Owners of large, uneven gardens want the lawn cut several times a week without doing it themselves. They need a robotic lawn mower that works unattended inside a buried boundary wire, leaves the clippings as mulch and copes with twigs and fallen fruit. It goes home when it rains or the charge runs low, and reports its position if stolen. The owner must be able to set it on the spot, steer it over a path while walking behind, and carry it. It lives outdoors, wet and in full sun.

We mould plastics and assemble garden machines, and we buy in motors and batteries. Our largest press takes one part of up to 800 × 600 mm, and we have no paint line. Assembly is by hand.

| Need | Target or limit |
|---|---|
| Volume | 20,000 a year |
| Size, to pass gates and benches | 850 × 600 × 320 mm at most |
| Mass | 16 kg at most |
| Cut width | 250 mm or more |
| Cut height | at least 25 to 50 mm, in steps of 5 mm or finer, without tools |
| Cutter speed | 3,150 rpm |
| Slope | 40 % |
| Travel speed | 0.35 m/s or more |
| Energy | 29 V supply; 2.4 h a charge at a mean of 78 W |
| Steering by hand | controls reach 0.8 m from the machine |
| Existing dock | two prongs 6 mm thick and 100 mm long, 58 mm apart, 152 mm above ground; 42 V, 4 A; arrival up to 40 mm off line |
| Rough handling | 280 N upward where it is carried; 100 N on the stop control; 5 N m on a height control, if it turns |
| Safety | EN 50636-2-107; one push stops everything; lifting or carrying stops the cutter within 2 s |
| Factory cost | €450 at most, without dock |

---

I start with the slope, because it sizes the drive and places the weight. At the 16 kg limit, 40 % (21.8°) pulls back with 157 N × 0.37 = 58 N. Grass drag of a tenth of the weight adds about 15 N. On two driven wheels of 240 mm diameter that is 73 × 0.12 / 2 = 4.4 N m each. A bought 42 mm planetary gearmotor gives 5 N m rated and 15 N m peak at 35 rpm, which is 0.44 m/s. Its own bearings carry the wheel on a 12 mm shaft.

**Wheels, blade and weight**

Two driven rear wheels steer by their difference in speed, so there is no steering gear to pay for. One caster in the middle would be simpler than two, but it has to swing clear of the cutter. With 22 mm of trail and a 36 mm radius it sweeps 58 mm, so its axis would lie at least 208 mm ahead of the spindle, in the nose where the dock's prongs enter, and the mower would stand on a triangle on side slopes. Two casters at x = ±165 mm leave the middle to the blade. Their sweep passes the mowing deck by almost 8 mm.

Twigs and fruit call for a rigid blade. One of 280 mm turned directly by a bought 185 W motor needs no belt or gears, since 0.56 N m at 3,150 rpm is an ordinary motor rating. Two smaller blades would need a second motor and seal, which the cost aim rules out. The blade is C45 steel, 45 × 2 mm. The deck round it has no outlet, so the clippings drop back on the lawn; how well it mulches, and takes twigs and fruit, is to be tested. Its circle stays about 128 mm inside the body's sides, to keep feet away.

The battery is 24 cells of 3 Ah, 261 Wh, against 78 W × 2.4 h = 187 Wh. It weighs 1.5 kg and goes in the nose, 239 mm ahead of the axle. I estimate the centre of mass 80 mm ahead of the axle and 150 mm up, so the casters stay down to 80/150 = 53 %. Over the axle, the battery would move that centre back by 1.5 × 239 / 14 = 26 mm. The limit would fall to 36 %, below the brief.

**Setting the height through a sealed floor**

Raising the whole chassis would mean moving four wheels. I raise only the motor, which slides in a cup inside a guide of the tub, with the deck hanging from it. An EPDM bellows closes the gap. A motorised lift would be pleasant, but a hand knob costs far less.

The knob turns 315°. A pinion of 20 teeth, an idler and a ring of 63 teeth turn that into 100°, so three ramps fit round the ring and lift three lugs by 40 mm. The cut runs from 20 to 60 mm in 15 positions, 2.9 mm apart. The ramps aren't self-locking. About 25 N of mowing unit drives back 25 N × 40 mm / 5.5 rad = 0.18 N m at the knob, and a ball pressed with 18 N into 45° notches at 24 mm radius holds 0.43 N m. The gears are acetal, which runs dry.

At 82 % efficiency the blade motor loses about 41 W in a plastic cup inside the sealed housing. It is therefore screwed metal to metal to a die-cast A380 flange, whose 20 fins hang in the blade's draught.

**Feeling a bump from any side**

A switch strip on the nose sees neither a side bump nor a lift. I let the whole hood float instead. Four mounts each have a ball in a TPU socket, on a stiff coil spring that bends, on a sprung plunger that can only rise. The hood moves 10 mm sideways or up. Three magnets under it act on Hall sensors below the lid, so they need no wire through the seal. Each sensor holds its line only while its magnet is near, so a broken lead reads as a stop.

At 0.44 m/s, 14 kg carries 1.4 J. I expect at most 40 N from the springs at 10 mm, which absorbs 40 × 0.010 / 2 = 0.2 J. The rest goes into two rubber buffers and the braking wheels.

The stop button rocks about its front edge, so it goes down wherever it is hit; its rear drops 9 mm and its tail lifts a magnet off a sensor. The handle rises 6 mm against two springs before it takes the weight, and that stops the blade.

**Shells**

At 20,000 a year, moulds pay for themselves. The hood fits the 800 × 600 mm press in one piece. With no paint line it is ASA, coloured through, which stands sunlight. The bumpers are PP, which takes knocks. Like all the PP that lies in the sun, they need a grade stabilised against it, which has yet to be chosen. The tub is glass-filled PP: stiff, cheap and indifferent to water. It is parted at the seam, with slides only for the wheel drives' seats.

The lid shows through the hood's bay, so it is ASA as well, and it grows more than the tub. Over 412 mm from the knob to the farthest screw and 40 K, the difference is 55 × 10⁻⁶ × 40 × 412 = 0.9 mm. The 14 lid screws stand in slots that point at the knob and give 1.6 mm each way. A 4 mm silicone cord, squeezed by 1 mm, seals the joint.

To hold cost, one sintered hub serves both wheels and the blade, one lift spring serves mounts and handle, and two diameters of thread-forming screw hold nearly all the plastic.

**Leads, assembly and service**

Two coil boards in the nose pick up the boundary wire. Two electrodes behind the console's face sense rain, and a bought GPS and cellular module under the lid reports a theft. The software that sends the mower home in rain or on a low charge isn't in the model yet and must be written before release. The console lifts out of its bay on a coiled cable. The motor's leads hang in slack for the 40 mm of travel. The lid's leads are long enough to be plugged in while it is held 140 mm above the tub.

Casters, gears, wheel drives and the mowing unit go into the tub first, then boards, seal and lid. The battery drops through its hatch, followed by knob, contacts, wheels, mounts and handle. The hood goes on as a finished unit, whose four balls snap into their sockets, and the console last. The blade comes off by hand: two spring tabs are pressed and a nut undone. Changing the battery means taking the hood off. I accept that, because it keeps the hatch out of the rain.

**Check against the brief**

- Volume: met; every moulding, stamping and casting suits 20,000 a year.
- Size: met, about 740 × 545 × 272 mm over the bumpers.
- Mass: met, 14 kg.
- Cut width: met, 280 mm.
- Cut height: met, 20 to 60 mm in steps of 2.9 mm, by hand.
- Cutter speed: met, 3,150 rpm.
- Slope: the torque is met, but the way straight down along a wire is still missed. At 14 kg the drive wheels need a grip of about (51 + 13) N / 117 N = 0.55 uphill, with the grass drag. Downhill only about 55 N rests on them while up to 51 N must be held back, so the mower may slide on wet grass. It must come down steep slopes slantwise: nearly across them, about 86 N rests on the drive wheels and a grip of 0.6 is enough. A tilt sensor on the main board tells the controller how steep it is. How to follow a wire that runs straight down has to be worked out before release; the model has no answer to it yet. To be tested.
- Travel speed: met, 0.44 m/s.
- Energy: met, with an aged pack too: 29 V × 9 Ah = 261 Wh, of which 209 Wh remain at 80 % capacity, against 187 Wh. Cheaper cells, 194 Wh in all, would have only 7 Wh to spare when new, and at 80 % their 155 Wh would last 2.0 h. The pack costs more for it.
- Steering by hand: to be tested. The coil holds 34.5 × 2π × 8.5 = 1,840 mm of cable, and I count on half, 0.9 m.
- Dock: the prongs enter the funnel up to about 54 mm off line. Its slope is blunt, 40 mm inward over 19 mm of depth, so they slide only if friction stays under 0.47. They also push on the floating hood, which mustn't read that as a bump or shift so far that a prong misses its contact. To be tested. The charging leads, of 1.5 mm², carry 4 A easily, but the dock's 42 V lies above the full pack's 33.6 V and, put straight on the cells, could overcharge them until they burn. The main board therefore has a step-down charger that gives 4 A at most and ends at 33.6 V. At 95 % efficiency it loses 134 W / 0.95 − 134 W = 7 W. How it limits the charge, and its heat in the sealed housing, are to be tested too.
- 280 N at the handle: met by calculation for a pull straight up. The grip sees 280 × 176 / 4 = 12.3 N m, about 13 MPa. The two webs under each post see 140 N × 43 mm, about 10 MPa. Glass-filled PP breaks at about 70 MPa. Once carried, the mower hangs nose down, since its centre of mass lies about 340 mm ahead of the grip, and the pull then loads the posts sideways. That is to be tested.
- 100 N on the stop button: to be tested. 50 N on each 5 mm trunnion is only 50 / 19.6 = 2.55 MPa in shear, but it bends them too, and the lid's pocket takes the rest of the push.
- 5 N m on the knob: to be tested. Against a jam, the pinion's teeth carry 250 N, about 50 MPa, near what acetal bears. At the end stop 320 N rests on 12 mm² of ASA, 27 MPa. If either gives way, the gears must become wider or the stop taller.
- Safety: one push brakes all three motors. The blade needs about 0.0013 kg m² × 330 rad/s / 2 s = 0.21 N m to stop in time, and its motor is rated at 0.56. Stopping time and the whole standard are to be tested.
- Cost: not costed, so the €450 stays open until the bought parts are quoted and moulding and hand assembly are reckoned. The hand knob, single blade motor, unpainted shells and shared parts serve it.

design.py (build123d, millimetres) builds the pieces and their assembly, and ends with product, the parts list, where each made piece names the folder of its shop programs. Its other words: bodies: what moves as one, the first standing still; joins: how the copies of a body hold; joints: a tree, each at 0 in the pose drawn; stops: copies that meet at the end of a range; loops: pins that close a linkage; couples: gears, screws, belts and cables; followers: pushed along until they touch; rolls: how it runs on the floor; springs: their two ends; cables: drawn only; order: each copy with the way it comes from, and how far; show: about six seconds of the product at work; along: threaded on before the wire is fixed; yearly: how many are made in a year; spec: the ratings, loads, sizes and flows of such a product; drives: what moves each axis. Part 1 of 3:

FILE: design.py
"""Robotic lawn mower. The nose points to -y, +x is the mower's left, the origin lies under the middle of the drive axle."""
import math
from functools import cache

from build123d import *

WALL = 3
SLOPE = math.tan(math.radians(1))  # usual draft
PILOT, CLEAR, BOSS = 3.4, 4.6, 9  # holes and boss for 4.2 thread-forming screws
SMALL_PILOT, SMALL_CLEAR, SMALL_BOSS = 2.3, 3.2, 6.2  # the same for 2.9 screws

# The hood's back: control heights of its surface, every 40 along y and every 40 outward from the middle.
GRID, BACK_FROM = 40, -460
BACK = [
    (97, 94, 84, 69, 50, 27, 1, -27),
    (159, 156, 147, 132, 112, 88, 62, 34),
    (198, 196, 188, 174, 155, 132, 108, 82),
    (217, 215, 210, 199, 182, 162, 141, 117),
    (227, 226, 221, 212, 199, 182, 163, 140),
    (236, 235, 231, 223, 211, 196, 177, 154),
    (245, 244, 240, 232, 222, 207, 188, 163),
    (253, 252, 248, 241, 230, 215, 194, 167),
    (259, 258, 254, 247, 237, 220, 198, 169),
    (262, 261, 258, 252, 241, 224, 201, 170),
    (264, 263, 261, 255, 244, 227, 202, 171),
    (264, 263, 261, 256, 245, 228, 203, 171),
    (263, 262, 260, 255, 244, 227, 202, 170),
    (260, 259, 257, 252, 241, 223, 198, 166),
    (254, 253, 251, 246, 235, 217, 194, 165),
    (246, 245, 243, 238, 227, 211, 190, 164),
    (236, 235, 233, 228, 217, 202, 184, 160),
    (224, 223, 221, 216, 206, 192, 175, 152),
    (211, 210, 208, 203, 193, 179, 162, 138),
    (197, 196, 194, 188, 178, 163, 141, 113),
    (181, 180, 178, 172, 162, 148, 127, 100)]
# Wheel arches: control heights of the inner foot, the crest and the outer edge, every 40 along y.
ARCH_FROM, ARCH_X = -200, (110, 203, 255)
ARCH = [(193, 217, 233, 240, 243, 244, 241, 230, 205, 166, 112),
        (172, 209, 236, 256, 268, 273, 271, 259, 233, 190, 128),
        (94, 155, 203, 237, 255, 260, 255, 236, 198, 142, 69)]
# The flank steps down along a crease that runs out toward the nose: its points in plan, how much steeper the step is, and the flank's fall toward the arch.
CREASE, CREASE_SLOPE, FLANK_PIVOT, FLANK_TILT = [(140, -335), (157, -300), (186, -220), (200, -156), (207, -110)], 0.27, (0, -305, 190), 1.5
# The band round the foot: control points in plan at FOOT_Z, and the same points BAND_UP higher.
FOOT_Z, BAND_UP = 120, 60
BAND = [(0, -443, 0, -423), (58, -441, 56, -421), (117, -425, 109, -407), (181, -379, 169, -368), (232, -309, 222, -303), (261, -224, 254, -222), (269, -130, 261, -130),
        (267, -30, 259, -30), (262, 70, 254, 70), (256, 148, 247, 145), (226, 206, 215, 194), (172, 248, 164, 230), (90, 279, 88, 263), (0, 286, 0, 271)]
FOOT = [(-470, 110), (-300, 119), (-140, 122), (140, 125), (330, 125)]  # lower edge of the hood, (y, z)
TAIL_STEP = [(177, 130), (157, 99)]  # the edge steps down under the tail window, (x, z)
BAR_TOP, RIM_DEPTH = 121, 10  # the bar under the tail window; turned-in rim of the bay
ARCH_R, ARCH_Z = 139, 114  # wheel opening
# Top panel and bay: control points of the edge, and of the top of its bevel.
PANEL = [(0, -378, 0, -371), (45, -376, 42, -369), (82, -367, 76, -360), (100, -344, 90, -341), (120, -299, 108, -296), (152, -216, 137, -213), (174, -155, 157, -152),
         (183, -130, 166, -127), (184, -100, 169, -100), (185, -50, 173, -50), (186, 0, 175, 0), (187, 45, 177, 42), (184, 66, 175, 61), (160, 92, 154, 85),
         (141, 111, 139, 102), (127, 107, 132, 99), (117, 84, 125, 80), (100, 50, 108, 46), (64, -16, 72, -21), (40, -50, 47, -57), (20, -66, 24, -75), (0, -68, 0, -78)]
PANEL_RISE, PANEL_WALL, PANEL_GAP, PANEL_LAND = 6, 2.5, 0.3, 1.8
BAY = [(0, -38, 0, -52), (16, -29, 24, -40), (43, 13, 54, 7), (78, 77, 89, 71), (114, 160, 126, 155), (134, 212, 146, 208), (143, 234, 154, 233), (136, 247, 147, 250),
       (129, 258, 140, 262), (126, 290, 137, 292), (110, 320, 119, 328), (0, 324, 0, 335)]
BAY_CHAMFER = 7
NOSE_Z, NOSE_WIDE, NOSE_HIGH, NOSE_LIP = 156, 94, 18, 2  # charging opening: height, half axes, raised lip
THROAT_Y, THROAT_WIDE, THROAT_HIGH = -377, 54, 13  # inner end of its funnel
MOUNTS = [(132, -310, 195), (161, 121, 218)]  # hood screws: x, y, underside of their wells
WELL = 13
PANEL_SCREWS = [(58, -335, 200), (126, -160, 231), (148, 50, 241)]  # x, y, foot of the panel's boss
COMB, COMB_RIB = 52, 1.8  # honeycomb under the panel
COMB_ROWS = [(-299, 1), (-254, 4), (-209, 3), (-164, 4), (-119, 3)]  # y, cells
SPRUE_Y, SPRUE_HOLE = -81, 6  # the hood's sprue is drilled out under the panel
BUMPER_PROUD, LEDGE, BUMPER_GAP = 2.5, 34, 0.3
FRONT_BUMPER, REAR_BUMPER = (73, 107, -137), (82, 95, 141)  # lower edge, knuckle, end at the wheel
FRONT_TOWERS = [(124, -387, 147), (226, -236, 168)]  # bumper screws: x, y, foot of the hood's boss
REAR_TOWERS = [(192, 190, 183), (224, 156, 177)]
FUNNEL_SCREWS = [(78, -366, 166)]
LIMITER, LIMIT_PEG, PEG_HIGH, BUFFER_D, HOOD_BUMP = (46, -130), 20, 15, 30, 10  # pegs on the lid, with rubber buffers, limit the hood's swing in rings under it
HOOD_MAGNETS, MAGNET_Z = [(0, -300), (128, 50)], 168  # south pole down, over the three bump and lift sensors
TONGUES = [(0, 111), (4, 112), (8, 119), (21, 125), (26, 99)]  # take a knock from the bumpers: place round the band, height of its foot

# Chassis: all but the pale deck, the handle and the contacts lies under the hood
AXLE_Z, FLOOR_Z, SEAM_Z = 120, 86, 160
TUB_LEFT = [(98, -322), (108, -230), (168, -150), (182, -50), (182, 52), (130, 98), (130, 196), (70, 222)]
TUB_R, RIM, CORD, GROOVE_AT = 24, 7.2, 4, 2.2  # corner radius, rim outside the wall, sealing cord and its place
LID_SCREW_EDGES = [(0, 0.65), (1, 0.65), (2, 0.9), (4, 0.2), (5, 0.75), (7, 0.3), (15, 0.2)]  # edge of the tub, share along it
PAD_X, PAD_BORE, PAD_SCREW = 195.2, 48, 22  # seat of a wheel drive
CASTER = (165, -268)
SOCKET_Z, BEARING_SPAN = 92, 22  # lower caster bearing, and the distance to the upper
MOUNT_HEIGHT, MOUNT_EAR = 72, 20
CONTACT_X, CONTACT_Y, CONTACT_WIDE, CONTACT_DROP, CONTACT_T, CONTACT_HOLE = 29, -361, 36, 25, 0.8, 13
CONTACT_TAB = (6.3, 22, 12)  # DIN 46244 tab of 6.3 x 0.8: width, place, top
HANDLE_POST, POST_D, SLEEVE_Z, HANDLE_LIFT = (88, 241), 10, 136, 6  # the handle rises on two sprung posts before it carries the mower
HANDLE_WASHER = (5.3, 20, 1.2)  # seats a post's spring and ends its rise: bore, diameter, thickness
APRON, APRON_WIDE, APRON_T = [(218, 163.6), (228, 167), (250, 167)], 128, 2.2  # between the grip and the pale deck: its underside, (y, z)
HANDLE_MAGNET, TONGUE = (0, 203, 164.6), 14  # south pole down, on the floor of a pocket in a tongue of the apron
LID_LIP, LID_SLOT = 1.3, 7.4  # play of the lid's lip in the tub, and length of its screws' slots
BATTERY_Y, BATTERY_Z, BATTERY = -239, FLOOR_Z + WALL + 2, (154, 58, 77)  # in the nose, where it keeps the casters down on a slope of 24 degrees
HATCH, HATCH_Z, HATCH_SCREW, HATCH_FOAM, HATCH_GAP = (176, 61), BATTERY_Z + BATTERY[2], (55, 41), 4, 2.6  # over the battery; its foam is squeezed to the gap
DOME, DOME_HIGH = (173, 44), 13  # room in the battery's cover for its plug and strap
STUD_Z = 100  # top of the short bosses on the tub's floor
MAIN_BOARD, MAIN_Z, MAIN_SCREWS, BOARD_T = (-95, 95, -72, 56), 160, [(88, -49), (88, 49)], 1.6
MAIN_PROPS = [(41, 54), (68, -70)]  # back the main board where its plugs are pushed in
FUSE_PEG, PLUG_PEG = (57, -63, 2.4), (6.9, -56.2, 1.8)  # holes for the pegs of the main fuse's holder and the blade motor's plug: x, y, diameter
SMALL_BOARD, SMALL_PITCH = (22, 44), 34  # coil and sensor boards, and the pitch of their screws
COIL = (62, -300)
SENSOR_PLUG, LARGE_GAP, SMALL_GAP = 9, 16.4, 10.2  # place of a sensor board's plug; from the board to a magnet of 12 x 4 and of 6 x 3, at rest
RADIO, RADIO_PITCH = (-66, -34, 222), 68
HOUSE_LEFT = [(62, -190), (104, -80), (106, 60), (124, 130), (124, 192), (68, 216)]  # the raised part of the lid
TUB, HOUSE = (left + [(-x, y) for x, y in left[::-1]] for left in (TUB_LEFT, HOUSE_LEFT))
DECK_DEPTH = 17  # the pale deck lies this far under the hood's back
STEP_Y, STEP_Z = -86, 232  # it steps down under the hood's rings
NAME_PLATE = [(40, 98), (71, 98), (86, 123), (40, 123)]  # shallow seat for a label
TROUGH, TROUGH_FLOOR = [(-88, 133), (86, 133), (86, 178), (-102, 178)], 170  # stows the coiled cable in front of its anchors
CORD_INLET, ANCHOR_HOLE, ANCHOR_PITCH = (-78, 164, TROUGH_FLOOR), 14, 24  # the coiled cable's plugs pass the holes of its anchors
CHARGE_INLET, GROMMET_HOLE, VENT = (-45, -303, SEAM_Z + WALL), 9, (-135, -95)
# Cutting height: pinion, idler and a ring with three ramps that lift the motor cup
KNOB_Y, KNOB_D, KNOB_SEAT, KNOB_TOP = 74, 69, 247, 264
MODULE, PINION, IDLER, RING, GEAR_Z, GEAR_WIDE = 2, 20, 60, 63, 139, 8
IDLER_Y = KNOB_Y - MODULE * (PINION + IDLER) / 2
BLADE_Y = IDLER_Y - MODULE * (IDLER + RING) / 2
CUT, CUT_TRAVEL, STEPS, STEP_ANGLE = 40, 40, 15, 22.5  # 20 to 60
KNOB_TURN = (STEPS - 1) * STEP_ANGLE
RING_TURN = KNOB_TURN * PINION / RING
RAMP_REACH, RAMP_LEAN = 58, 3.5  # degrees to each side of a ramp's middle; lean of the step at its foot
ROOF_Z, ROOF_R, GUIDE_TOP, CLAMP_R = 124, 73, 210, 65  # the well round the bellows, the cup's guide
CUP_Z, CUP_R, CUP_HIGH, CUP_SLOPE, LUG, LUGS = CUT + 32, 43, 120, SLOPE * 0.55, 8, (30, 150, 270)
DETENT_R, BALL, STOP_RIB = 24, 6, 3.6  # the knob's detent, and the rib that ends its turn
STOP = [(-12, -44), (12, -44), (54, 22), (-54, 22)]  # the stop button's outline
STOP_FLOOR, STOP_SKIRT, STOP_TOP, STOP_PEAK = 226, 235, 246.5, 260
STOP_PIVOT, TRUNNION, TRUNNION_END, STOP_SCREW = -46, 5, 25, (21, -52.3)  # it rocks on two trunnions under the hood, which washers hold down
STOP_MAGNET, STOP_SEAT = (0, -82, STOP_FLOOR + 1.4), 244  # south pole down, on the floor of a pocket in its tail; its spring's seat
STOP_SWING = round(math.degrees(math.asin((STOP_SKIRT - STOP_FLOOR) / (STOP[2][1] - STOP_PIVOT))), 1)
STOP_LEDGE = STOP_SKIRT + TRUNNION / 2 + 0.2
# Console, in its own frame: x to the user's right, y forward, its face at z = 0
CONSOLE_AT, CONSOLE_TILT, CONSOLE_SEAM, CONSOLE_DEEP = (0, 180, 218.5), 18, 12, 28
CONSOLE = [(-110, -32), (-92, -46), (-55, -57), (0, -64), (55, -58), (92, -46), (109, -35), (106, -8), (97, 25), (86, 56), (62, 73), (36, 67), (16, 52), (-10, 51),
           (-50, 51), (-84, 51), (-96, 42), (-101, 18), (-109, -12)]
PEGS, CONSOLE_MAGNET = [(-68, -22), (68, -22)], (40, -18)  # locate and hold it in its bay

# Mowing unit, in frames whose z = 0 is named with each piece
BLADE_D, BLADE_WIDE, BLADE_T, CRANK, CRANK_AT, CRANK_ANGLE, CRANK_R = 280, 45, 2, 12, 52, 25, 4
DRIVE_LUG, LUG_AT, EDGE_ANGLE = 8, 34, 25
HUB_FLATS, HUB_HIGH, SHAFT, SHAFT_FLATS = 24, 12, 12, 10
CARRIER_Z, DECK_Z, DECK_SCREW_R = CUT + CRANK + BLADE_T, CUP_Z - 2, 37.5
MOTOR_D, MOTOR_LONG, MOTOR_PCD, CUP_FLOOR = 64, 85, 46, 3.5
PAD_R, PAD_T, STEP_R, DISC_R, GATE_FLAT, GUARD_SCREW_R = 27.2, 6, 32.5, 70, 0.5, 64.5  # the motor's flange: pad under the motor, step under the cup, disc, its flat, the deck's screws
NUT_R, NOTCH, NOTCHES, LATCH = 29, 4.6, 10, (-5, 25, 24.5, 35)  # the hand nut's rim, and the carrier's spring tabs that lock it: x, x, y, y
CAP_STUDS = 26  # pitch of the knob cap's studs
# Drive wheels, z outward from the hub's outer face
WHEEL_X, WHEEL_R, FACE_R, CAP_R, BARREL_R, TYRE_IN, TYRE_OUT, CLEATS = 221, 120, 95, 77, 112, -15, 28, 18
DISH_Z, HOOK_R = 16, 33
GEARMOTOR_D, GEARBOX_LONG, GEARMOTOR_LONG, GEARMOTOR_PCD, FLANGE_X, FLANGE_T, FLANGE_WIDE = 42, 56, 124, 35, 196, 4, 58
CASTER_R, CASTER_WIDE, TRAIL, FORK_GAP, CHEEK, AXLE_D = 36, 28, 22, 32, 3.6, 8
STEM_LONG = BEARING_SPAN + 7.6  # short of the upper bearing's face, so that the washer clamps the rings
CROWN_Z, STEM_D, STEM_SEAT, STEM_COLLAR, STEM_TAP = 77, 10, 9.98, (14, 3), 13
POT_HIGH, HOOD_LIFT, PLUNGER_TOP = 22, 10, 23  # hood mounts
LIFT_SPRING, BUMP_SPRING, MOUNT_BALL, BALL_DROP = POT_HIGH - WALL - 2.5, 30, 12, 10
SPIGOT, SPIGOT_R = 6, 5.15  # the end coils of the bump spring are stretched by 0.3 over these
SOCKET_UP = MOUNT_HEIGHT - BALL_DROP - PLUNGER_TOP - BUMP_SPRING
HOOD_SWING = round(math.degrees(math.asin(HOOD_BUMP / (BUMP_SPRING / 2 + SOCKET_UP))), 1)
# Console face
FASCIA = [(-66, 41), (-73, -1), (-85, -2), (-92, -31), (-62, -42), (-30, -48), (30, -49), (64, -43), (58, 4), (43, 9), (35, 23), (34, 41)]
FASCIA_T, DISPLAY, DISPLAY_AT = 1.4, (76, 55), (-15, -1.5)
KEYS = [[(-90, 17), (-76, 17), (-74, 36), (-87, 36)], [(-84, -25), (-62, -29), (-62, -7), (-80, -7)], [(30, -29), (57, -28), (54, -1), (40, 3), (30, 13)]]  # mow, back, OK
PAD_AT, PAD_D = (59, 31), 44
KEY_MAT, COLLAR, COLLAR_LEAD = 1.2, (1.2, 2.5), (0.35, 0.8)  # the keypad's mat; a collar's faces, from its key's outline; its lead-in, wide and high
KEY_LIP, KEY_GRIP = (0.8, 2.4), 0.2  # the mat's sealing lips, thick and high, and how far a collar spreads each
CONSOLE_BOARD = [(-95, -29), (-58, -48), (58, -48), (96, -31), (88, 22), (77, 53), (60, 61), (40, 56), (20, 44), (-79, 44), (-88, 38), (-94, 19)]
CONSOLE_FOAM, CONSOLE_GAP = 1.5, 1  # the seam's gasket, and what it is squeezed to
CONSOLE_SCREWS, CONSOLE_LEAD, CONSOLE_PLUG = [(-65, 35), (-55, -40), (84, -24), (29, 42)], (-66, 8), (-66, -10)
KEY_BUMPS, RAIN_GROOVE = [(-72, -17, 14), (44, -12, 16)], [(-47, -38), (0, -42.6), (47, -39.4)]  # x, y, diameter; three points of its arc
ELECTRODES, ELECTRODE = [(-17, -39), (17, -39)], (30, 8, 12)  # foam, squeezed by a quarter; they sense the water in the rain sensor's dish through the console's face

# Where the plugs stand on the main board
PLUGS = {"battery": (78, -64), "thermistor": (89, -32), "charger": (-48, -49), "blade": (0, -52), "blade sensors": (-14, -65), "left": (50, 49), "right": (-50, 49), "console": (-89, 16), "radio": (-89, -6),
         "left coil": (89, -18), "right coil": (-82, -65), "stop": (16, -65), "nose": (-68, -65), "left lift": (89, 16), "right lift": (-89, -30), "handle": (-2, 50)}
CABLE_BEND, SIGNAL_D = 3.6, 4  # radius of a cable's bends, in diameters; the sheathed signal cables, of three to six cores
TERMINAL, TWIN = (24, 48, 2, 20, 10), 1.6  # the battery's socket: x, x, y, y, height; half the pitch of the charging leads in their grommet


# ---------------------------------------------------------------- shapes used throughout

def both(points):
    """Each point and its mirror image on the mower's right."""
    return [(side * x, *rest) for x, *rest in points for side in ((1, -1) if x else (1,))]


def around(half):
    """A closed outline from its left half."""
    return list(half) + [(-p[0], *p[1:]) for p in half[::-1] if p[0]]


def polar(r, angle, centre=(0, 0)):
    return centre[0] + r * math.cos(math.radians(angle)), centre[1] + r * math.sin(math.radians(angle))


def inset(points, by):
    """An anticlockwise outline moved inward."""
    moved = []
    for a, b, c in zip([points[-1], *points], points, [*points[1:], points[0]]):
        m, n = (Vector(p[1] - q[1], q[0] - p[0]).normalized() for p, q in ((a, b), (b, c)))
        step = (m + n) * (by / (1 + m.dot(n)))
        moved.append((b[0] + step.X, b[1] + step.Y))
    return moved


def blend(values, t):
    """The cubic B-spline over evenly spaced control values, at index t."""
    i = min(max(math.floor(t), 1), len(values) - 3)
    f = t - i
    weights = ((1 - f) ** 3, 3 * f ** 3 - 6 * f * f + 4, -3 * f ** 3 + 3 * f * f + 3 * f + 1, f ** 3)
    return sum(w * v for w, v in zip(weights, values[i - 1:i + 3])) / 6


def smooth(polygon, steps=2):
    """Points on the closed B-spline over a control polygon."""
    ring = [polygon[-1], *polygon, *polygon[:3]]
    return [tuple(blend(column, 1 + k / steps) for column in zip(*ring)) for k in range(len(polygon) * steps)]


def rail(points, run=4):
    """A smooth closed curve through points in space, in short edges."""
    n = len(points)
    at = lambda k: Vector(points[k % n])
    way = lambda k: ((at(k + 1) - at(k - 1)) * 8 - at(k + 2) + at(k - 2)) / 12
    spans = [range(k, min(k + run, n) + 1) for k in range(0, n, run)]
    return [Edge.make_spline([at(k) for k in span], [way(span[0]), way(span[-1])], parameters=list(span), scale=False) for span in spans]


def level(points, z):
    return rail([(x, y, z) for x, y in points])


def skinned(*rails):
    """A solid of ruled faces from rail to rail; the first and the last rail are flat."""
    sides = [Face.make_surface_from_curves(a, b) for low, high in zip(rails, rails[1:]) for a, b in zip(low, high)]
    return Solid(Shell([Face(Wire(rails[0])), *sides, Face(Wire(rails[-1]))]))


def ruled(*wires):
    return Solid.make_loft(wires, ruled=True)


def rounded(points, r, by, z):
    """An anticlockwise polygon with corners of radius r, moved inward, at height z."""
    corners, edges, ends = [Vector(x, y, z) for x, y in inset(points, by)], [], []
    for a, b, c in zip([corners[-1], *corners], corners, [*corners[1:], corners[0]]):
        u, v = (a - b).normalized(), (c - b).normalized()
        radius, half = max(r - by if v.cross(u).Z > 0 else r + by, 0.3), math.acos(u.dot(v)) / 2
        reach = radius / math.tan(half)
        ends.append((b + u * reach, b + (u + v).normalized() * (radius / math.sin(half) - radius), b + v * reach))
    for arc, following in zip(ends, [*ends[1:], ends[0]]):
        edges += [Edge.make_three_point_arc(*arc), Edge.make_line(arc[2], following[0])]
    return Wire(edges)


def prism(points, r, z0, z1, by=0.0, slope=SLOPE):
    """A rounded polygon, moved inward, that narrows with draft from z0 to z1."""
    return ruled(rounded(points, r, by, z0), rounded(points, r, by + slope * abs(z1 - z0), z1))


def oblong(x0, x1, y0, y1):
    (x0, x1), (y0, y1) = sorted((x0, x1)), sorted((y0, y1))
    return [(x0, y0), (x1, y0), (x1, y1), (x0, y1)]


def slab(x0, x1, y0, y1, z0, z1):
    return Solid.make_box(abs(x1 - x0), abs(y1 - y0), abs(z1 - z0), Plane((min(x0, x1), min(y0, y1), min(z0, z1))))


def section(profile):
    """Half a section about the z axis, from (radius, z) points."""
    return Face(Wire.make_polygon([(r, 0, z) for r, z in profile]))


def turned(profile, x=0.0, y=0.0):
    return Solid.revolve(section(profile), 360, Axis.Z).moved(Location((x, y, 0)))


def hexagon(flats):
    return [polar(flats / math.sqrt(3), 60 * k) for k in range(6)]


def post(x, y, d, tip, root, slope=SLOPE):
    """A round boss or core pin, d across at its tip and growing with draft toward its root."""
    return turned([(0, tip), (d / 2, tip), (d / 2 + slope * abs(root - tip), root), (0, root)], x, y)


def rod(x, y, d, z0, z1):
    return post(x, y, d, z0, z1, 0)


def pilot(x, y, d, mouth, end):
    """A cored hole for a thread-forming screw, open at mouth."""
    way = math.copysign(1, end - mouth)
    taper = (abs(end - mouth) + 1) * SLOPE * 0.58
    return turned([(0, mouth - way), (d / 2, mouth - way), (d / 2 - taper, end), (0, end)], x, y)


def rib(a, b, tip, root, t=1.6, slope=SLOPE * 0.6):
    """A straight rib from a to b, t thick at its tip."""
    along = (Vector(b) - Vector(a)).normalized()
    across = Vector(-along.Y, along.X)
    sections = []
    for z, grow in ((tip, 0), (root, slope * abs(root - tip))):
        p, q, w = Vector(*a, z) - along * grow, Vector(*b, z) + along * grow, across * (t / 2 + grow)
        sections.append(Wire.make_polygon([p - w, q - w, q + w, p + w]))
    return ruled(*sections)


def across_x(profile, x0, x1):
    """A (y, z) outline drawn out along x."""
    return Solid.extrude(Face(Wire.make_polygon([(x0, y, z) for y, z in profile])), Vector(x1 - x0, 0, 0))


def across_y(profile, y0, y1):
    """An (x, z) outline drawn out along y."""
    return Solid.extrude(Face(Wire.make_polygon([(x, y0, z) for x, z in profile])), Vector(0, y1 - y0, 0))


# ---------------------------------------------------------------- the skin

def back_z(x, y):
    return blend([blend(row[:0:-1] + row, len(row) - 1 + x / GRID) for row in BACK], (y - BACK_FROM) / GRID)


def arch_z(x, y, facet):
    """Height of a wheel arch's inner (0) or outer (1) facet."""
    (x0, x1), (z0, z1) = ARCH_X[facet:facet + 2], (blend(row, (y - ARCH_FROM) / GRID) for row in ARCH[facet:facet + 2])
    return z0 + (z1 - z0) * (abs(x) - x0) / (x1 - x0)


def below(height, x, y, depth):
    """Height of the surface that lies depth under another."""
    along_x, along_y = height(x + 0.5, y) - height(x - 0.5, y), height(x, y + 0.5) - height(x, y - 0.5)
    return height(x, y) - depth * math.hypot(1, along_x, along_y)


def top_z(x, y, depth=0.0):
    """Height of the back, or of the ramp up to the wheel arch."""
    ramp = below(lambda u, v: arch_z(u, v, 0), x, y, depth) if abs(x) > ARCH_X[0] and abs(y) < 170 else 0
    return max(below(back_z, x, y, depth), ramp)


@cache
def back(depth):
    """All that lies depth or more under the hood's back."""
    grid = [[Vector(x, y, below(back_z, x, y, depth)) for x in range(-280, 281, 20)] for y in range(-460, 321, 20)]
    return Solid.extrude(Face.make_surface_from_array_of_points(grid, tol=0.03, min_deg=3, max_deg=3), Vector(0, 0, -260))


@cache
def arch(depth):
    """The left wheel arch, depth under its skin."""
    ys = range(-190, 171, 15)
    sections = []
    for x, facet in ((ARCH_X[0] - 20, 0), (ARCH_X[1], 1), (276, 1)):
        crest = Edge.make_spline([Vector(x, y, below(lambda u, v: arch_z(u, v, facet), x, y, depth)) for y in ys], parameters=list(ys))
        sections.append(Wire([crest, *Wire.make_polygon([crest @ 1, (x, ys[-1], 30), (x, ys[0], 30), crest @ 0], close=False).edges()]))
    return ruled(*sections)


@cache
def roof(depth):
    return back(depth).fuse(arch(depth), arch(depth).mirror(Plane.YZ))


@cache
def flanks(depth):
    """What the two sunk flanks take from the roof."""
    sections = []
    for x, y in CREASE:
        z, fall = below(back_z, x, y, depth * 1.1), back_z(x + 0.5, y) - back_z(x - 0.5, y) - CREASE_SLOPE
        sections.append(Wire.make_polygon([(x - 10, y, z - 10 * fall), (290, y, z + (290 - x) * fall), (290, y, 290), (x - 10, y, 290)]))
    left = Solid.make_loft(sections) - back(depth).rotate(Axis(FLANK_PIVOT, (1, 0, 0)), -FLANK_TILT) - arch(depth)
    return [left, left.mirror(Plane.YZ)]


def outline(rows, share):
    """The closed outline that lies a share of the way from the rows' first points to their second."""
    return smooth(around([(x + (u - x) * share, y + (v - y) * share) for x, y, u, v in rows]))


def band_rail(z, depth, lean_to=None):
    return level(inset(outline(BAND, ((lean_to or z) - FOOT_Z) / BAND_UP), depth), z)


@cache
def band(depth):
    return skinned(band_rail(80 - depth, depth), band_rail(290 + depth, depth))


def draped(points, height, lift):
    return rail([(x, y, height(x, y) + lift) for x, y in points])


@cache
def bay(grow):
    """The V-shaped bay and the tail window, with the chamfer round them; grow gives the back of their rim."""
    edge, wide = inset(outline(BAY, 0), -grow), inset(outline(BAY, 1.3), -grow / 3)
    return skinned(level(inset(edge, 1.5), BAR_TOP - grow), draped(edge, back_z, -BAY_CHAMFER - grow * 0.7), draped(wide, back_z, BAY_CHAMFER * 0.3 - grow), level(wide, 300))


def under_foot(lift=0.0):
    """All below the hood's lower edge."""
    side = across_x([*[(y, z + lift) for y, z in FOOT], (FOOT[-1][0], 0), (FOOT[0][0], 0)], -330, 330)
    return side - across_y(around([(x - lift * 0.55, z + lift) for x, z in TAIL_STEP[::-1]]), 200, 340)


def wheel_openings():
    return [Solid.make_cylinder(ARCH_R, 140, Plane((x, 0, ARCH_Z), (0, 0, -1), (1, 0, 0))) for x in (-330, 190)]


def oval(y, wide, high):
    return Wire([Edge.make_ellipse(wide, high, Plane((0, y, NOSE_Z), (1, 0, 0), (0, -1, 0)))])


def nose_opening():
    return ruled(oval(-384, NOSE_WIDE - 0.6, NOSE_HIGH - 0.6), oval(-520, NOSE_WIDE + 3, NOSE_HIGH + 3))


def nose_lip():
    """The raised oval round the charging opening."""
    def ring(wide, high, lift=None, y=None):
        points = []
        for k in range(24):
            x, z = polar(1, 15 * k)
            x, z, front, rear = x * (NOSE_WIDE + wide), NOSE_Z + z * (NOSE_HIGH + high), -460, -340
            while y is None and rear - front > 0.001:
                middle = (front + rear) / 2
                front, rear = (middle, rear) if below(back_z, x, middle, -lift) < z else (front, middle)
            points.append((x, y or front, z))
        return rail(points)
    return skinned(ring(12, 8, y=-376), ring(17, 9.5, -1), ring(3, 2, NOSE_LIP), ring(-4, -3, NOSE_LIP), ring(-6, -6, y=-450))


def honeycomb():
    cells = [(COMB * (k - (count - 1) / 2), y) for y, count in COMB_ROWS for k in range(count)]
    with BuildPart() as comb:
        with BuildSketch(Plane.XY.offset(190)):
            with Locations(*cells):
                RegularPolygon((COMB + COMB_RIB) / 2, 6, major_radius=False, rotation=30)
                RegularPolygon((COMB - COMB_RIB) / 2, 6, major_radius=False, rotation=30, mode=Mode.SUBTRACT)
        extrude(amount=90)
    return (comb.part & back(PANEL_WALL + 1 - PANEL_RISE)) - back(WALL / 2)


@cache
def hood_outside():
    with BuildPart() as body:
        add(roof(0))
        add(band(0), mode=Mode.INTERSECT)
        add(flanks(0), mode=Mode.SUBTRACT)
        add([nose_lip(), honeycomb()])
    return body.part


def hood_recesses():
    """The bay, and the wells of the hood's screws and of the panel's bosses."""
    wells = [(x, y, z + WALL) for x, y, z in MOUNTS] + PANEL_SCREWS
    return [bay(0)] + [turned([(0, z - 4), (CLEAR / 2, z - 4), (CLEAR / 2, z), (WELL / 2 - 0.3, z), (WELL / 2 + 0.5, z + 40), (0, z + 40)], x, y) for x, y, z in both(wells)]


def boss(x, y, foot, depth):
    """A screw boss that hangs from a wall depth under the hood's back, cored up to that wall."""
    return post(x, y, BOSS - 0.8, foot, foot + 40, SLOPE * 0.6) - pilot(x, y, PILOT, foot, top_z(x, y, depth - 0.2))


def tongues(tip, root, gap=0.0):
    """Tabs that hang from the hood's wall into the bumpers; with a gap, their slots."""
    tabs = []
    for place, z in TONGUES:
        line = [Vector(p) for p in inset(outline(BAND, (z - FOOT_Z) / BAND_UP), 3.6)]
        for k in sorted({place, -place % len(line)}):
            along = (line[k + 1] - line[k - 1]).normalized() * (15 + 4 * gap)
            tabs.append(rib(*[(p.X, p.Y) for p in (line[k] - along, line[k] + along)], z + tip, z + root, 2.1 + 2 * gap))
    return tabs


@cache
def hood_room():
    with BuildPart() as room:
        add(roof(WALL))
        add(band(WALL), mode=Mode.INTERSECT)
        add(flanks(WALL), mode=Mode.SUBTRACT)
        add(bay(WALL) - (back(RIM_DEPTH) & band(RIM_DEPTH)), mode=Mode.SUBTRACT)
        add([post(x, y, WELL + 4, z, z + 30) for x, y, z in both(MOUNTS + [(x, y, z - WALL) for x, y, z in PANEL_SCREWS])], mode=Mode.SUBTRACT)
        add([boss(x, y, z, WALL + max(y - FLANK_PIVOT[1], 0) * math.tan(math.radians(FLANK_TILT))) for x, y, z in both(FRONT_TOWERS)], mode=Mode.SUBTRACT)
        add([boss(x, y, z, WALL) for x, y, z in both(REAR_TOWERS + FUNNEL_SCREWS)], mode=Mode.SUBTRACT)
        add([rib((x + s * 3.4, y), (x + s * 7, y), z - 1.2, z + 1, 2.2) for x, y, z in both(MOUNTS) for s in (1, -1)] + tongues(-6, 25), mode=Mode.SUBTRACT)  # keys of the mount balls
        r, z = BUFFER_D / 2 + HOOD_BUMP + 0.1, STEP_Z + 3.5
        for at in both([LIMITER]):
            gussets = turned([(0, z + 1), (r + 2.2, z + 1), (r + 14, z + 24), (0, z + 24)], *at)
            add([turned([(r, z), (r + 2.6, z), (r + 2.9, z + 24), (r - 0.3, z + 24)], *at), *[rib(polar(r + 1, a, at), polar(r + 10, a, at), z, z + 24, 2) & gussets for a in range(0, 360, 45)]], mode=Mode.SUBTRACT)
        for x, y in both(HOOD_MAGNETS):
            z, root = MAGNET_Z, top_z(x, y) + 2
            add(turned([(6.08, z), (7.5, z), (8.2, root), (4.9, root), (5.6, z + 4), (6.08, z + 4)], x, y), mode=Mode.SUBTRACT)
    return room.part


def make_hood():
    with BuildPart() as hood:
        add(hood_outside())
        add(hood_room(), mode=Mode.SUBTRACT)
        add(hood_recesses(), mode=Mode.SUBTRACT)
        add([under_foot() - tongues(-6, 25), *wheel_openings(), nose_opening(), rod(0, SPRUE_Y, SPRUE_HOLE, 240, 280)], mode=Mode.SUBTRACT)
    return hood.part


def panel_tent(foot, foot_lift, crown, crown_lift):
    """The panel's edge and bevel: shares of the bevel's width, and heights over the hood."""
    low, high = outline(PANEL, foot), outline(PANEL, crown)
    return skinned(level(inset(low, -1.2), 150), draped(low, lambda x, y: top_z(x, y, -foot_lift), 0), draped(high, lambda x, y: top_z(x, y, -crown_lift), 0), level(high, 310))


@cache
def panel_outside():
    return roof(-PANEL_RISE) & panel_tent(0, PANEL_LAND, 1.25, PANEL_RISE + 1.2)


@cache
def panel_room():
    with BuildPart() as room:
        add(roof(PANEL_WALL - PANEL_RISE))
        add(panel_tent(0.2, -0.8, 1.35, PANEL_RISE - 1.2), mode=Mode.INTERSECT)
        add(roof(-PANEL_GAP))
        add([boss(x, y, z, PANEL_WALL - PANEL_RISE) for x, y, z in both(PANEL_SCREWS)], mode=Mode.SUBTRACT)
    return room.part


def make_top_panel():
    with BuildPart() as panel:
        add(panel_outside())
        add(panel_room(), mode=Mode.SUBTRACT)
    return panel.part


def bumper_wall(sizes, depth):
    low, knuckle, _ = sizes
    return skinned(band_rail(low - depth * 5, depth - BUMPER_PROUD - 0.8, knuckle), band_rail(knuckle, depth - BUMPER_PROUD), band_rail(135, depth - 1))


def past_bumper(sizes):
    """All beyond a bumper's ends, which lean 3 degrees."""
    end = sizes[2]
    way = math.copysign(2.2, end)
    return across_x([(end - way, 60), (end + 3 * way, 220), (-way * 250, 220), (-way * 250, 60)], -330, 330)


def bumper_outside(sizes, towers):
    with BuildPart() as body:
        add(bumper_wall(sizes, 0))
        add(under_foot(-BUMPER_GAP), mode=Mode.INTERSECT)
        add(skinned(band_rail(60, LEDGE + 2, sizes[1]), band_rail(140, LEDGE - 1, sizes[1])), mode=Mode.SUBTRACT)
        add(past_bumper(sizes), mode=Mode.SUBTRACT)
        add([post(x, y, 14, z, 97) for x, y, z in both(towers)])
    return body.part


def bumper_room(sizes, towers):
    with BuildPart() as room:
        add(bumper_wall(sizes, WALL + 0.3))
        add(under_foot(-BUMPER_GAP - WALL), mode=Mode.INTERSECT)
        add([post(x, y, 9.4, z - WALL, 90) for x, y, z in both(towers)])
        add([rod(x, y, CLEAR, z - 5, z + 1) for x, y, z in both(towers)] + [slot for slot in tongues(1.5, -8, 0.4) if slot.center().Y * sizes[2] > 0])
    return room.part


def bumper(sizes, towers):
    with BuildPart() as strip:
        add(bumper_outside(sizes, towers))
        add(bumper_room(sizes, towers), mode=Mode.SUBTRACT)
    return strip.part


def make_front_bumper():
    return bumper(FRONT_BUMPER, FRONT_TOWERS)


def make_rear_bumper():
    return bumper(REAR_BUMPER, REAR_TOWERS)


def funnel_cone(wall, past):
    return ruled(oval(-440 - past, NOSE_WIDE + 1.6 + wall, NOSE_HIGH + 1.6 + wall), oval(-399 + wall * 0.7, NOSE_WIDE + 0.5 + wall, NOSE_HIGH + 0.5 + wall),
                 oval(THROAT_Y - 3 + wall * 0.7, THROAT_WIDE + 0.2 + wall, THROAT_HIGH + 0.2 + wall), oval(THROAT_Y + past, THROAT_WIDE + wall, THROAT_HIGH + wall))


def make_charging_funnel():
    with BuildPart() as funnel:
        add(funnel_cone(2.2, 0))
        for x, y, z in both(FUNNEL_SCREWS):
            for at, wide, thick in ((y - 34, 20, 3.7), (y + 8, 17, 2.8)):
                with BuildSketch(Plane.XZ.offset(-at)):
                    with Locations((x, z - WALL / 2)):
                        Rectangle(wide, thick)
            loft()
            with BuildSketch(Plane.XY.offset(z - WALL / 2)):
                with Locations((x, y + 8)):
                    SlotCenterToCenter(16, CLEAR, rotation=90)
            extrude(amount=WALL, both=True, mode=Mode.SUBTRACT)
        add(funnel_cone(0, 2), mode=Mode.SUBTRACT)
        add(back(WALL + 0.4), mode=Mode.INTERSECT)
    return funnel.part


# ---------------------------------------------------------------- chassis

def lid_screws(out=RIM + 3.3):
    line = inset(TUB, -out)
    return both([tuple(round(p + (q - p) * share, 1) for p, q in zip(line[k], line[(k + 1) % len(line)])) for k, share in LID_SCREW_EDGES])


def mount_seats():
    return both([(x, y, z - MOUNT_HEIGHT) for x, y, z in MOUNTS])


def pair(x, y, pitch):
    return [(x, y - pitch / 2), (x, y + pitch / 2)]


def abreast(x, y, pitch):
    return [(x - pitch / 2, y), (x + pitch / 2, y)]


def clamp_screws(y=BLADE_Y):
    return [polar(CLAMP_R, 22.5 + 45 * k, (0, y)) for k in range(8)]


def hatch_screws(y=BATTERY_Y):
    return both(pair(HATCH_SCREW[0], y, 2 * HATCH_SCREW[1]))


def drive_place(side):
    """Where a wheel drive stands: its z points outward along the axle, from the mower's middle."""
    return Location(Plane((0, 0, AXLE_Z), (0, side, 0), (side, 0, 0)))


def console_place():
    tilt = math.radians(CONSOLE_TILT)
    return Location(Plane(CONSOLE_AT, (-1, 0, 0), (0, math.sin(tilt), math.cos(tilt))))


def tub_body(wall, top=SEAM_Z):
    low, draft = FLOOR_Z + wall, lambda z: wall + SLOPE * (SEAM_Z - z)
    return ruled(rounded(TUB, TUB_R, draft(top), top), rounded(TUB, TUB_R, draft(low + 4), low + 4 - wall * 0.5), rounded(TUB, TUB_R, draft(low) + 4 - wall * 0.5, low))


def left_ears():
    """Plates at the seam that carry a caster, two hood mounts and the handle, with their webs."""
    plates = [[(80, -316), (118, -345), (152, -345), (190, -270), (162, -152), (100, -228)], [(122, 92), (178, 52), (183, 156), (122, 165)], [(60, 214), (124, 186), (124, 238), (76, 257)]]
    webs = [(CASTER, (102, -249), 98), (CASTER, (138, -184), 98), ((120, -305), (96, -299), 130), ((150, 121), (126, 121), 144)]
    (x, y), seat, aside = HANDLE_POST, SLEEVE_Z - HANDLE_LIFT + LIFT_SPRING, HANDLE_WASHER[1] / 2 + 3
    webs += [((x - aside, y + 4), (x - aside, 217.5), 132), ((x + aside, y + 4), (x + aside, 206), 132), ((x - aside, y), (x + aside, y), seat), ((x, y - 9.3), (x, y + 9.3), seat)]
    return [prism(p, 8, SEAM_Z, SEAM_Z - WALL - 0.5) for p in plates] + [rib(a, b, z, SEAM_Z - 1, 2.2) for a, b, z in webs]


def towers():
    """Hollow posts on the tub's floor: x, y, diameter, top."""
    return [(0, IDLER_Y, 20, GEAR_Z), (0, KNOB_Y, 24, GEAR_Z - 0.5)] + [(x, y, 13, MAIN_Z - 10) for x, y in both(MAIN_SCREWS + MAIN_PROPS)]


def guide_r(z):
    """Bore of the cup's guide: 0.2 wider than the cup at its lowest."""
    return CUP_R + 0.2 + CUP_SLOPE * (z - CUP_Z + CUT_TRAVEL / 2)


def make_tub():
    floor = FLOOR_Z + WALL
    with BuildPart() as tub:
        add([tub_body(0), prism(TUB, TUB_R, SEAM_Z, SEAM_Z - 6, -RIM)])
        ears = left_ears()
        add(ears + [e.mirror(Plane.YZ) for e in ears])
        add([post(x, y, BOSS - 0.4, SEAM_Z - 15, SEAM_Z) for x, y in lid_screws()] + [rib(a, b, SEAM_Z - 14, SEAM_Z - 1, 2.2) for a, b in zip(lid_screws(), lid_screws(-1.5))])
        # nose: a hanging wall behind each charging contact, and the rib that parts them
        add(prism(oblong(-54, 54, CONTACT_Y, -316), 3, SEAM_Z, SEAM_Z - WALL))
        add(rib((-53, CONTACT_Y + 1.6), (53, CONTACT_Y + 1.6), SEAM_Z - 28, SEAM_Z - 1, 2.4))
        add([rib((x, CONTACT_Y + 2), (x, -320), SEAM_Z - 26, SEAM_Z - 1, 2) for x in (-50, 50)])
        add(prism(oblong(-9.5, 9.5, CONTACT_Y - 5, CONTACT_Y + 2), 2, SEAM_Z, SEAM_Z - 28))
        add(prism(oblong(-7, 7, CONTACT_Y - 2.5, CONTACT_Y + 5), 1, SEAM_Z - 29, SEAM_Z - WALL), mode=Mode.SUBTRACT)
        add([post(x, CONTACT_Y + CONTACT_HOLE, BOSS - 0.4, SEAM_Z - 15, SEAM_Z - 1) for x in (-CONTACT_X, CONTACT_X)])
        top = SOCKET_Z + BEARING_SPAN - 0.3
        add([post(x, y, 30.8, SOCKET_Z, SEAM_Z, SLOPE * 0.6) for x, y in both([CASTER])])
        add([turned([(0, SOCKET_Z - 1), (13.5, SOCKET_Z - 1), (13.5, SOCKET_Z), (12.96, SOCKET_Z + 0.5), (12.96, SOCKET_Z + 8), (11.6, SOCKET_Z + 8), (11.45, top), (12.96, top), (12.96, top + 8),
                     (13.3, top + 9), (13.7, SEAM_Z + 1), (0, SEAM_Z + 1)], x, y) for x, y in both([CASTER])], mode=Mode.SUBTRACT)
        # sunk seats of the hood mounts, each with a drain
        for x, y, z in mount_seats():
            add(prism(oblong(x - 18, x + 18, y - 31, y + 31), 17, SEAM_Z, z - WALL))
            add([prism(oblong(x - 18, x + 18, y - 31, y + 31), 17, SEAM_Z + 1, z, WALL), rod(x, y, 4, z - 4, z + 1)], mode=Mode.SUBTRACT)
            add([post(u, v, BOSS - 0.4, z - 14, z - 1) for u, v in pair(x, y, 2 * MOUNT_EAR)])
            add([pilot(u, v, PILOT, z, z - 11.5) for u, v in pair(x, y, 2 * MOUNT_EAR)], mode=Mode.SUBTRACT)
        # seats of the wheel drives
        corners = [(u, v) for u in (-PAD_SCREW, PAD_SCREW) for v in (-PAD_SCREW, PAD_SCREW)]
        add([drive_place(side) * s for side in (1, -1) for s in [post(0, 0, PAD_BORE + 6.4, PAD_X, 179.5)] + [post(u, v, BOSS - 0.2, FLANGE_X, 179.5) for u, v in corners]])
        add(tub_body(WALL, SEAM_Z + 1), mode=Mode.SUBTRACT)
        add([drive_place(side) * s for side in (1, -1) for s in [post(0, 0, PAD_BORE - 0.3, 176, PAD_X + 1, SLOPE * 0.6)] + [pilot(u, v, PILOT, FLANGE_X, 183) for u, v in corners]], mode=Mode.SUBTRACT)
        # floor ribs, the well of the bellows and the guide of the motor cup
        add([rib((side * x0, y0), (side * x1, y1), floor + 8, floor - 1, 1.8) for side in (1, -1)
             for (x0, y0), (x1, y1) in [((60, -170), (108, -222)), ((73, -129), (167, -129)), ((60, -88), (178, -36)), ((30, -284), (30, -318)), ((8, 36), (178, 36)), ((8, 104), (126, 104)), ((8, 160), (126, 160))]])
        # the battery's cradle
        x, y = BATTERY[0] / 2 + 0.5, BATTERY[1] / 2 + 0.5
        add([rib((8 - x, v), (x - 8, v), BATTERY_Z, floor - 1, 2) for _, v in pair(0, BATTERY_Y, y)])
        add([rib((side * x0, BATTERY_Y + y0), (side * x1, BATTERY_Y + y1), floor + 16, floor - 1, 2) for side in (1, -1) for x0, y0, x1, y1 in ((x, 0, x + 12, 0), (55, y, 55, y + 12), (55, -y, 55, -y - 12))])
        add(turned([(0, FLOOR_Z), (ROOF_R + 3.7, FLOOR_Z), (ROOF_R + WALL, ROOF_Z + WALL), (47.9, ROOF_Z + WALL), (47.1, GUIDE_TOP), (0, GUIDE_TOP)], 0, BLADE_Y))
        add([post(x, y, SMALL_BOSS, ROOF_Z + 12, ROOF_Z + 1) for x, y in clamp_screws()])
        add(turned([(0, FLOOR_Z - 1), (ROOF_R + 0.7, FLOOR_Z - 1), (ROOF_R, ROOF_Z), (guide_r(ROOF_Z), ROOF_Z), (guide_r(GUIDE_TOP - 1), GUIDE_TOP - 1),
                    (guide_r(GUIDE_TOP) + 0.8, GUIDE_TOP + 0.2), (0, GUIDE_TOP + 0.2)], 0, BLADE_Y), mode=Mode.SUBTRACT)
        slot_floor = CUP_Z + CUP_HIGH - 10 - CUT_TRAVEL / 2 - 0.5
        add([rib(polar(40, a, (0, BLADE_Y)), polar(52, a, (0, BLADE_Y)), slot_floor, GUIDE_TOP + 1, LUG + 0.3, CUP_SLOPE) for a in LUGS], mode=Mode.SUBTRACT)
        add([pilot(x, y, SMALL_PILOT, ROOF_Z, ROOF_Z + 10) for x, y in clamp_screws()], mode=Mode.SUBTRACT)
        # posts of the gears and the main board, cored from below; bosses for the coil boards
        add([post(x, y, d, z, floor - 1) for x, y, d, z in towers()])
        add([post(0, IDLER_Y, 11, GEAR_Z + 13.3, GEAR_Z - 1, CUP_SLOPE), post(0, KNOB_Y, 16.2, GEAR_Z + 12, GEAR_Z - 1.5, CUP_SLOPE)])
        add([post(x, y, SMALL_BOSS, MAIN_Z, MAIN_Z - 11) for x, y in both(MAIN_SCREWS)] + [post(x, y, 3.6, MAIN_Z, MAIN_Z - 11) for x, y in both(MAIN_PROPS)])
        add([post(x, y, d - 5, z - WALL, FLOOR_Z - 1) for x, y, d, z in towers()] + [post(0, KNOB_Y, 11, GEAR_Z + 9, GEAR_Z - 4)], mode=Mode.SUBTRACT)
        coil_screws = [p for x, y in both([COIL]) for p in abreast(x, y, SMALL_PITCH)]
        add([post(x, y, SMALL_BOSS, STUD_Z, floor - 1) for x, y in coil_screws])
        add([pilot(x, y, SMALL_PILOT, STUD_Z, floor + 1) for x, y in coil_screws], mode=Mode.SUBTRACT)
        add([pilot(x, y, SMALL_PILOT, MAIN_Z, MAIN_Z - 10) for x, y in both(MAIN_SCREWS)] + [pilot(0, IDLER_Y, PILOT, GEAR_Z + 13.3, GEAR_Z - 0.5)], mode=Mode.SUBTRACT)
        # the seam: groove for the cord, and screw holes
        add(prism(TUB, TUB_R, SEAM_Z + 1, SEAM_Z - 3, -GROOVE_AT - 2.6) - prism(TUB, TUB_R, SEAM_Z - 4, SEAM_Z + 2, -GROOVE_AT + 2.5), mode=Mode.SUBTRACT)
        add([pilot(x, y, PILOT, SEAM_Z, SEAM_Z - 12.5) for x, y in lid_screws() + both([(CONTACT_X, CONTACT_Y + CONTACT_HOLE)])], mode=Mode.SUBTRACT)
        # sleeves of the handle's posts
        add([post(x, y, POST_D + 5.2, SLEEVE_Z, SEAM_Z - 1, CUP_SLOPE) for x, y in both([HANDLE_POST])])
        add([post(x, y, POST_D + 0.8, SLEEVE_Z - 0.5, SEAM_Z + 1, CUP_SLOPE) for x, y in both([HANDLE_POST])], mode=Mode.SUBTRACT)
    return tub.part


def console_bay(grow):
    """The pocket that takes the console; grow gives its back."""
    seam = [(console_place() * Pos(x, y, -CONSOLE_SEAM)).position for x, y in inset(smooth(CONSOLE), -1.2 - grow)]
    plan = [(p.X, p.Y) for p in seam]
    pocket = skinned(level(inset(plan, 0.6), 150), level(inset(plan, -1.6), 260))
    return pocket - console_place() * slab(-150, 150, -150, 150, -150, -CONSOLE_DEEP - grow)


def trunnion_slot(wall):
    return prism(oblong(-TRUNNION_END, TRUNNION_END, STOP_PIVOT - TRUNNION / 2, STOP_PIVOT + TRUNNION / 2), 0.3, STOP_LEDGE + 1, STOP_LEDGE - TRUNNION - 0.4 - wall, -wall - 0.35)

def lid_body(wall):
    """The lid's raised part with its recesses; wall gives the room inside it."""
    with BuildPart() as house:
        add(prism(HOUSE, 20, SEAM_Z + 1 - wall * 3, 270, wall, 2 * SLOPE))
        add(back(DECK_DEPTH + wall), mode=Mode.INTERSECT)
        add(turned([(0, 226 - wall), (43 - wall * 1.2, 226 - wall), (31.5 - wall * 0.7, KNOB_SEAT - wall), (0, KNOB_SEAT - wall)], 0, KNOB_Y))
        add(across_x([(-220, STEP_Z - wall), (STEP_Y + wall, STEP_Z - wall), (STEP_Y + wall + 2, 270), (-220, 270)], -150, 150), mode=Mode.SUBTRACT)
        add([post(x, y, LIMIT_PEG - 2 * wall, STEP_Z + PEG_HIGH - wall, STEP_Z - wall - 1) for x, y in both([LIMITER])])
        add(console_bay(wall), mode=Mode.SUBTRACT)
        add(prism(TROUGH, 12, 215, TROUGH_FLOOR - wall, -wall), mode=Mode.SUBTRACT)
        # the stop button's pocket, the channel of its tail, the ledge and the slot of its trunnions, and its spring's spigot
        add([prism(STOP, 7, 255, STOP_FLOOR - wall, -wall - 2), prism(oblong(-9, 9, STOP_MAGNET[1] - 9, -30), 3, 255, STOP_FLOOR - wall, -wall),
             prism(oblong(-31, 31, STOP_PIVOT - 16, STOP_PIVOT + 6), 3, 255, STOP_LEDGE - wall, -wall)], mode=Mode.SUBTRACT)
        add(trunnion_slot(wall), mode=Mode.SUBTRACT)
        add(post(0, 0, 10.8 - 2 * wall, STOP_FLOOR + 4 - wall, STOP_FLOOR - wall - 1))
        # gutters that drain the trough and the stop button's pocket, and the notch over the handle's sensor
        add([prism(oblong(36, 46, TROUGH[2][1] - 8, 235), 1, 215, TROUGH_FLOOR - wall, -wall), prism(oblong(36, 125, 8, 16), 1, 255, STOP_FLOOR - wall, -wall)], mode=Mode.SUBTRACT)
        add(prism(oblong(-SMALL_BOARD[1] / 2, SMALL_BOARD[1] / 2, HANDLE_MAGNET[1] - TONGUE / 2, 235), 3, 215, SEAM_Z + WALL - wall * 1.1, -wall - 3), mode=Mode.SUBTRACT)
    return house.part


def sensors():
    """Each sensor board under its magnet: its place, and the root of its bosses."""
    def under(x, y, z, gap, turn):
        return Pos(x, y, z - gap - BOARD_T) * Rot(0, 0, turn)
    nose, left, right = ((x, y, MAGNET_Z) for x, y in both(HOOD_MAGNETS))
    return {"stop": (under(*STOP_MAGNET, SMALL_GAP, 0), STOP_FLOOR + 4), "nose": (under(*nose, LARGE_GAP, -90), SEAM_Z + 1), "left lift": (under(*left, LARGE_GAP, 0), SEAM_Z + 1),
            "right lift": (under(*right, LARGE_GAP, 180), SEAM_Z + 1), "handle": (under(*HANDLE_MAGNET, SMALL_GAP, -90), SEAM_Z + 5.5)}


def lid_bosses():
    """Bosses under the lid for the sensor boards and the radio: x, y, foot, root."""
    boards = [(*(at * Pos(x, y, BOARD_T)).position, root) for at, root in sensors().values() for x, y in pair(0, 0, SMALL_PITCH)]
    return boards + [(x, y, RADIO[2], back_z(x, y) - DECK_DEPTH - 1.5) for x, y in pair(*RADIO[:2], RADIO_PITCH)]


def make_lid():
    top = SEAM_Z + WALL
    with BuildPart() as lid:
        add([prism(TUB, TUB_R, SEAM_Z, top, -RIM), *[post(x, y, 14, top, SEAM_Z) for x, y in lid_screws()]])
        add(prism(TUB, TUB_R, SEAM_Z + 1, SEAM_Z - 12, WALL + LID_LIP) - prism(TUB, TUB_R, SEAM_Z - 13, SEAM_Z + 2, WALL + LID_LIP + 1.8))  # keeps the rim flat on the seal
        add(lid_body(0))
        add([console_place() * turned([(0, -1), (6, -1), (2.6, 5), (0, 5)], x, y).moved(Pos(0, 0, -CONSOLE_DEEP)) for x, y in PEGS])
        add(console_place() * Pos(0, 0, -CONSOLE_DEEP) * turned([(6.05, -1), (7.9, -1), (7.2, 0.7), (6.3, 0.7), (6.05, 0)], *CONSOLE_MAGNET))
        add(lid_body(WALL) - slab(-200, 200, -400, 300, 100, SEAM_Z - 0.5), mode=Mode.SUBTRACT)
        add([console_place() * turned([(0, -4), (4.6, -4), (1, 2.4), (0, 2.4)], x, y).moved(Pos(0, 0, -CONSOLE_DEEP)) for x, y in PEGS], mode=Mode.SUBTRACT)
        add([rib((side * 60, y0), (side * x, y1), top + 6, top - 1, 1.8) & slab(side * start, side * 200, -400, 300, 100, 200)
             for side in (1, -1) for y0, x, y1, start in [(-130, 166, -130, 83.5), (-50, 180, -50, 103), (30, 180, 30, 104)]])
        add(prism(NAME_PLATE, 4, 220, 245, slope=-SLOPE) - back(DECK_DEPTH + 0.5), mode=Mode.SUBTRACT)
        # the battery's hatch: a collar, and bosses on which its cover stops
        hatch, seat = [(x, y + BATTERY_Y) for x, y in centred(HATCH)], HATCH_Z + HATCH_GAP
        add([prism(hatch, 5, top - 1, HATCH_Z, -3.2), *[post(x, y, BOSS - 0.4, z, SEAM_Z + 1.5) for x, y in hatch_screws() for z in (seat, SEAM_Z - 2.5)]])
        add([prism(hatch, 5, HATCH_Z + 1, SEAM_Z - 1), *[pilot(x, y, PILOT, seat, seat - 11) for x, y in hatch_screws()]], mode=Mode.SUBTRACT)
        # bearing of the knob's shaft with its O-ring seat, pocket of the detent, stop of the knob
        add([post(0, KNOB_Y, 23, KNOB_SEAT - 11, KNOB_SEAT - 1), post(DETENT_R, KNOB_Y, BALL + 4.4, KNOB_SEAT - 17, KNOB_SEAT - 1)])
        add(turned([(0, KNOB_SEAT - 12), (8.2, KNOB_SEAT - 12), (8.2, KNOB_SEAT - 2.4), (9.55, KNOB_SEAT - 2.4), (9.55, KNOB_SEAT + 1), (0, KNOB_SEAT + 1)], 0, KNOB_Y), mode=Mode.SUBTRACT)
        add(post(DETENT_R, KNOB_Y, BALL + 0.2, KNOB_SEAT - 14.5, KNOB_SEAT + 1, CUP_SLOPE), mode=Mode.SUBTRACT)
        free = math.radians(180 - KNOB_TURN / 2)
        wedge = [(x, KNOB_Y + way * (x * math.tan(free) - STOP_RIB / 2 / math.cos(free))) for x, way in ((11.5, -1), (19.6, -1), (19.6, 1), (11.5, 1))]
        add(prism(wedge, 0.5, KNOB_SEAT - 1, KNOB_SEAT + 3) - prism(wedge, 2.5, KNOB_SEAT + 4, KNOB_SEAT - 2, 1.8))
        # bosses of the stop button's screws and of the cord's anchor
        add([post(x, y, BOSS - 0.6, STOP_LEDGE - 15, STOP_LEDGE - 1) for x, y in both([STOP_SCREW])] + [post(x, y, SMALL_BOSS, CORD_INLET[2] - 9.5, CORD_INLET[2] - 1) for x, y in abreast(*CORD_INLET[:2], ANCHOR_PITCH)])
        add([trunnion_slot(0), *[pilot(x, y, PILOT, STOP_LEDGE, STOP_LEDGE - 12.7) for x, y in both([STOP_SCREW])]], mode=Mode.SUBTRACT)
        add([pilot(x, y, SMALL_PILOT, CORD_INLET[2], CORD_INLET[2] - 7.5) for x, y in abreast(*CORD_INLET[:2], ANCHOR_PITCH)], mode=Mode.SUBTRACT)
        add([post(x, y, SMALL_BOSS, foot, root) for x, y, foot, root in lid_bosses()])
        add([pilot(x, y, SMALL_PILOT, foot, max(foot + 8.8, root - 4)) for x, y, foot, root in lid_bosses()], mode=Mode.SUBTRACT)
        add([rod(x, y, d, z - WALL - 1, z + 1) for x, y, z, d in ((*CORD_INLET, ANCHOR_HOLE), (*CHARGE_INLET, GROMMET_HOLE), (*VENT, top, GROMMET_HOLE))], mode=Mode.SUBTRACT)
        # the screws' slots point at the knob's shaft, from which the lid grows and shrinks against the tub
        with BuildSketch(Plane.XY.offset(SEAM_Z - 1)):
            for x, y in lid_screws():
                with Locations((x, y)):
                    SlotOverall(LID_SLOT, CLEAR, rotation=math.degrees(math.atan2(y - KNOB_Y, x)))
        extrude(amount=WALL + 2, mode=Mode.SUBTRACT)
    return lid.part


def make_battery_cover():
    """z = 0 on the lid's bosses; its dome stands over the battery's plug and strap."""
    (x, y), wide, deep = HATCH_SCREW, HATCH[0] + 12, HATCH[1] + 12
    with BuildPart() as cover:
        with BuildSketch():
            RectangleRounded(wide, deep, 10)
            with GridLocations(2 * x, 0, 2, 1):
                RectangleRounded(16, 2 * y + 12, 5)
            with Locations(*hatch_screws(0)):
                Circle(CLEAR / 2, mode=Mode.SUBTRACT)
        extrude(amount=WALL)
        add([rib((side * x + u, -y), (side * x + u, y), 9, 1, 1.8) for side in (1, -1) for u in (-6, 6)])
        add(prism(centred(DOME), 3, 1, DOME_HIGH + 2.5, -2.5, 2 * SLOPE))
        add(prism(centred(DOME), 3, -1, DOME_HIGH, slope=2 * SLOPE), mode=Mode.SUBTRACT)
    return cover.part


def make_battery_gasket():
    """Seals on the lid's collar, and presses the battery down by its long edges."""
    with BuildPart() as gasket:
        with BuildSketch():
            RectangleRounded(HATCH[0] + 10, HATCH[1] + 10, 9)
            RectangleRounded(*DOME, 3, mode=Mode.SUBTRACT)
        extrude(amount=HATCH_FOAM)
    return gasket.part


def handle_body(wall):
    """The grip and its two arms; wall gives the hollow under them."""
    def bar(half, front, rear, bow, low, high, r):
        with BuildPart() as piece:
            for z, by in ((low - wall, wall), (high - wall, wall + 1.2)):
                with BuildSketch(Plane.XY.offset(z)) as plan:
                    with BuildLine():
                        a = ThreePointArc((by - half, front[1] + by * 1.2), (0, front[0] + by), (half - by, front[1] + by * 1.2))
                        b = ThreePointArc((half - by, rear[1] - by * bow), (0, rear[0] - by), (by - half, rear[1] - by * bow))
                        Line(a @ 1, b @ 0)
                        Line(b @ 1, a @ 0)
                    make_face()
                    fillet(plan.vertices(), r + 1.5 - by)
            loft()
            fillet(piece.edges().group_by(Axis.Z)[-1], r - wall)
        return piece.part
    return bar(124, (243, 212), (266, 241), 0.8, SEAM_Z, 177, 6).fuse(bar(74, (242, 233), (273, 263), 1, SEAM_Z, 186, 8))
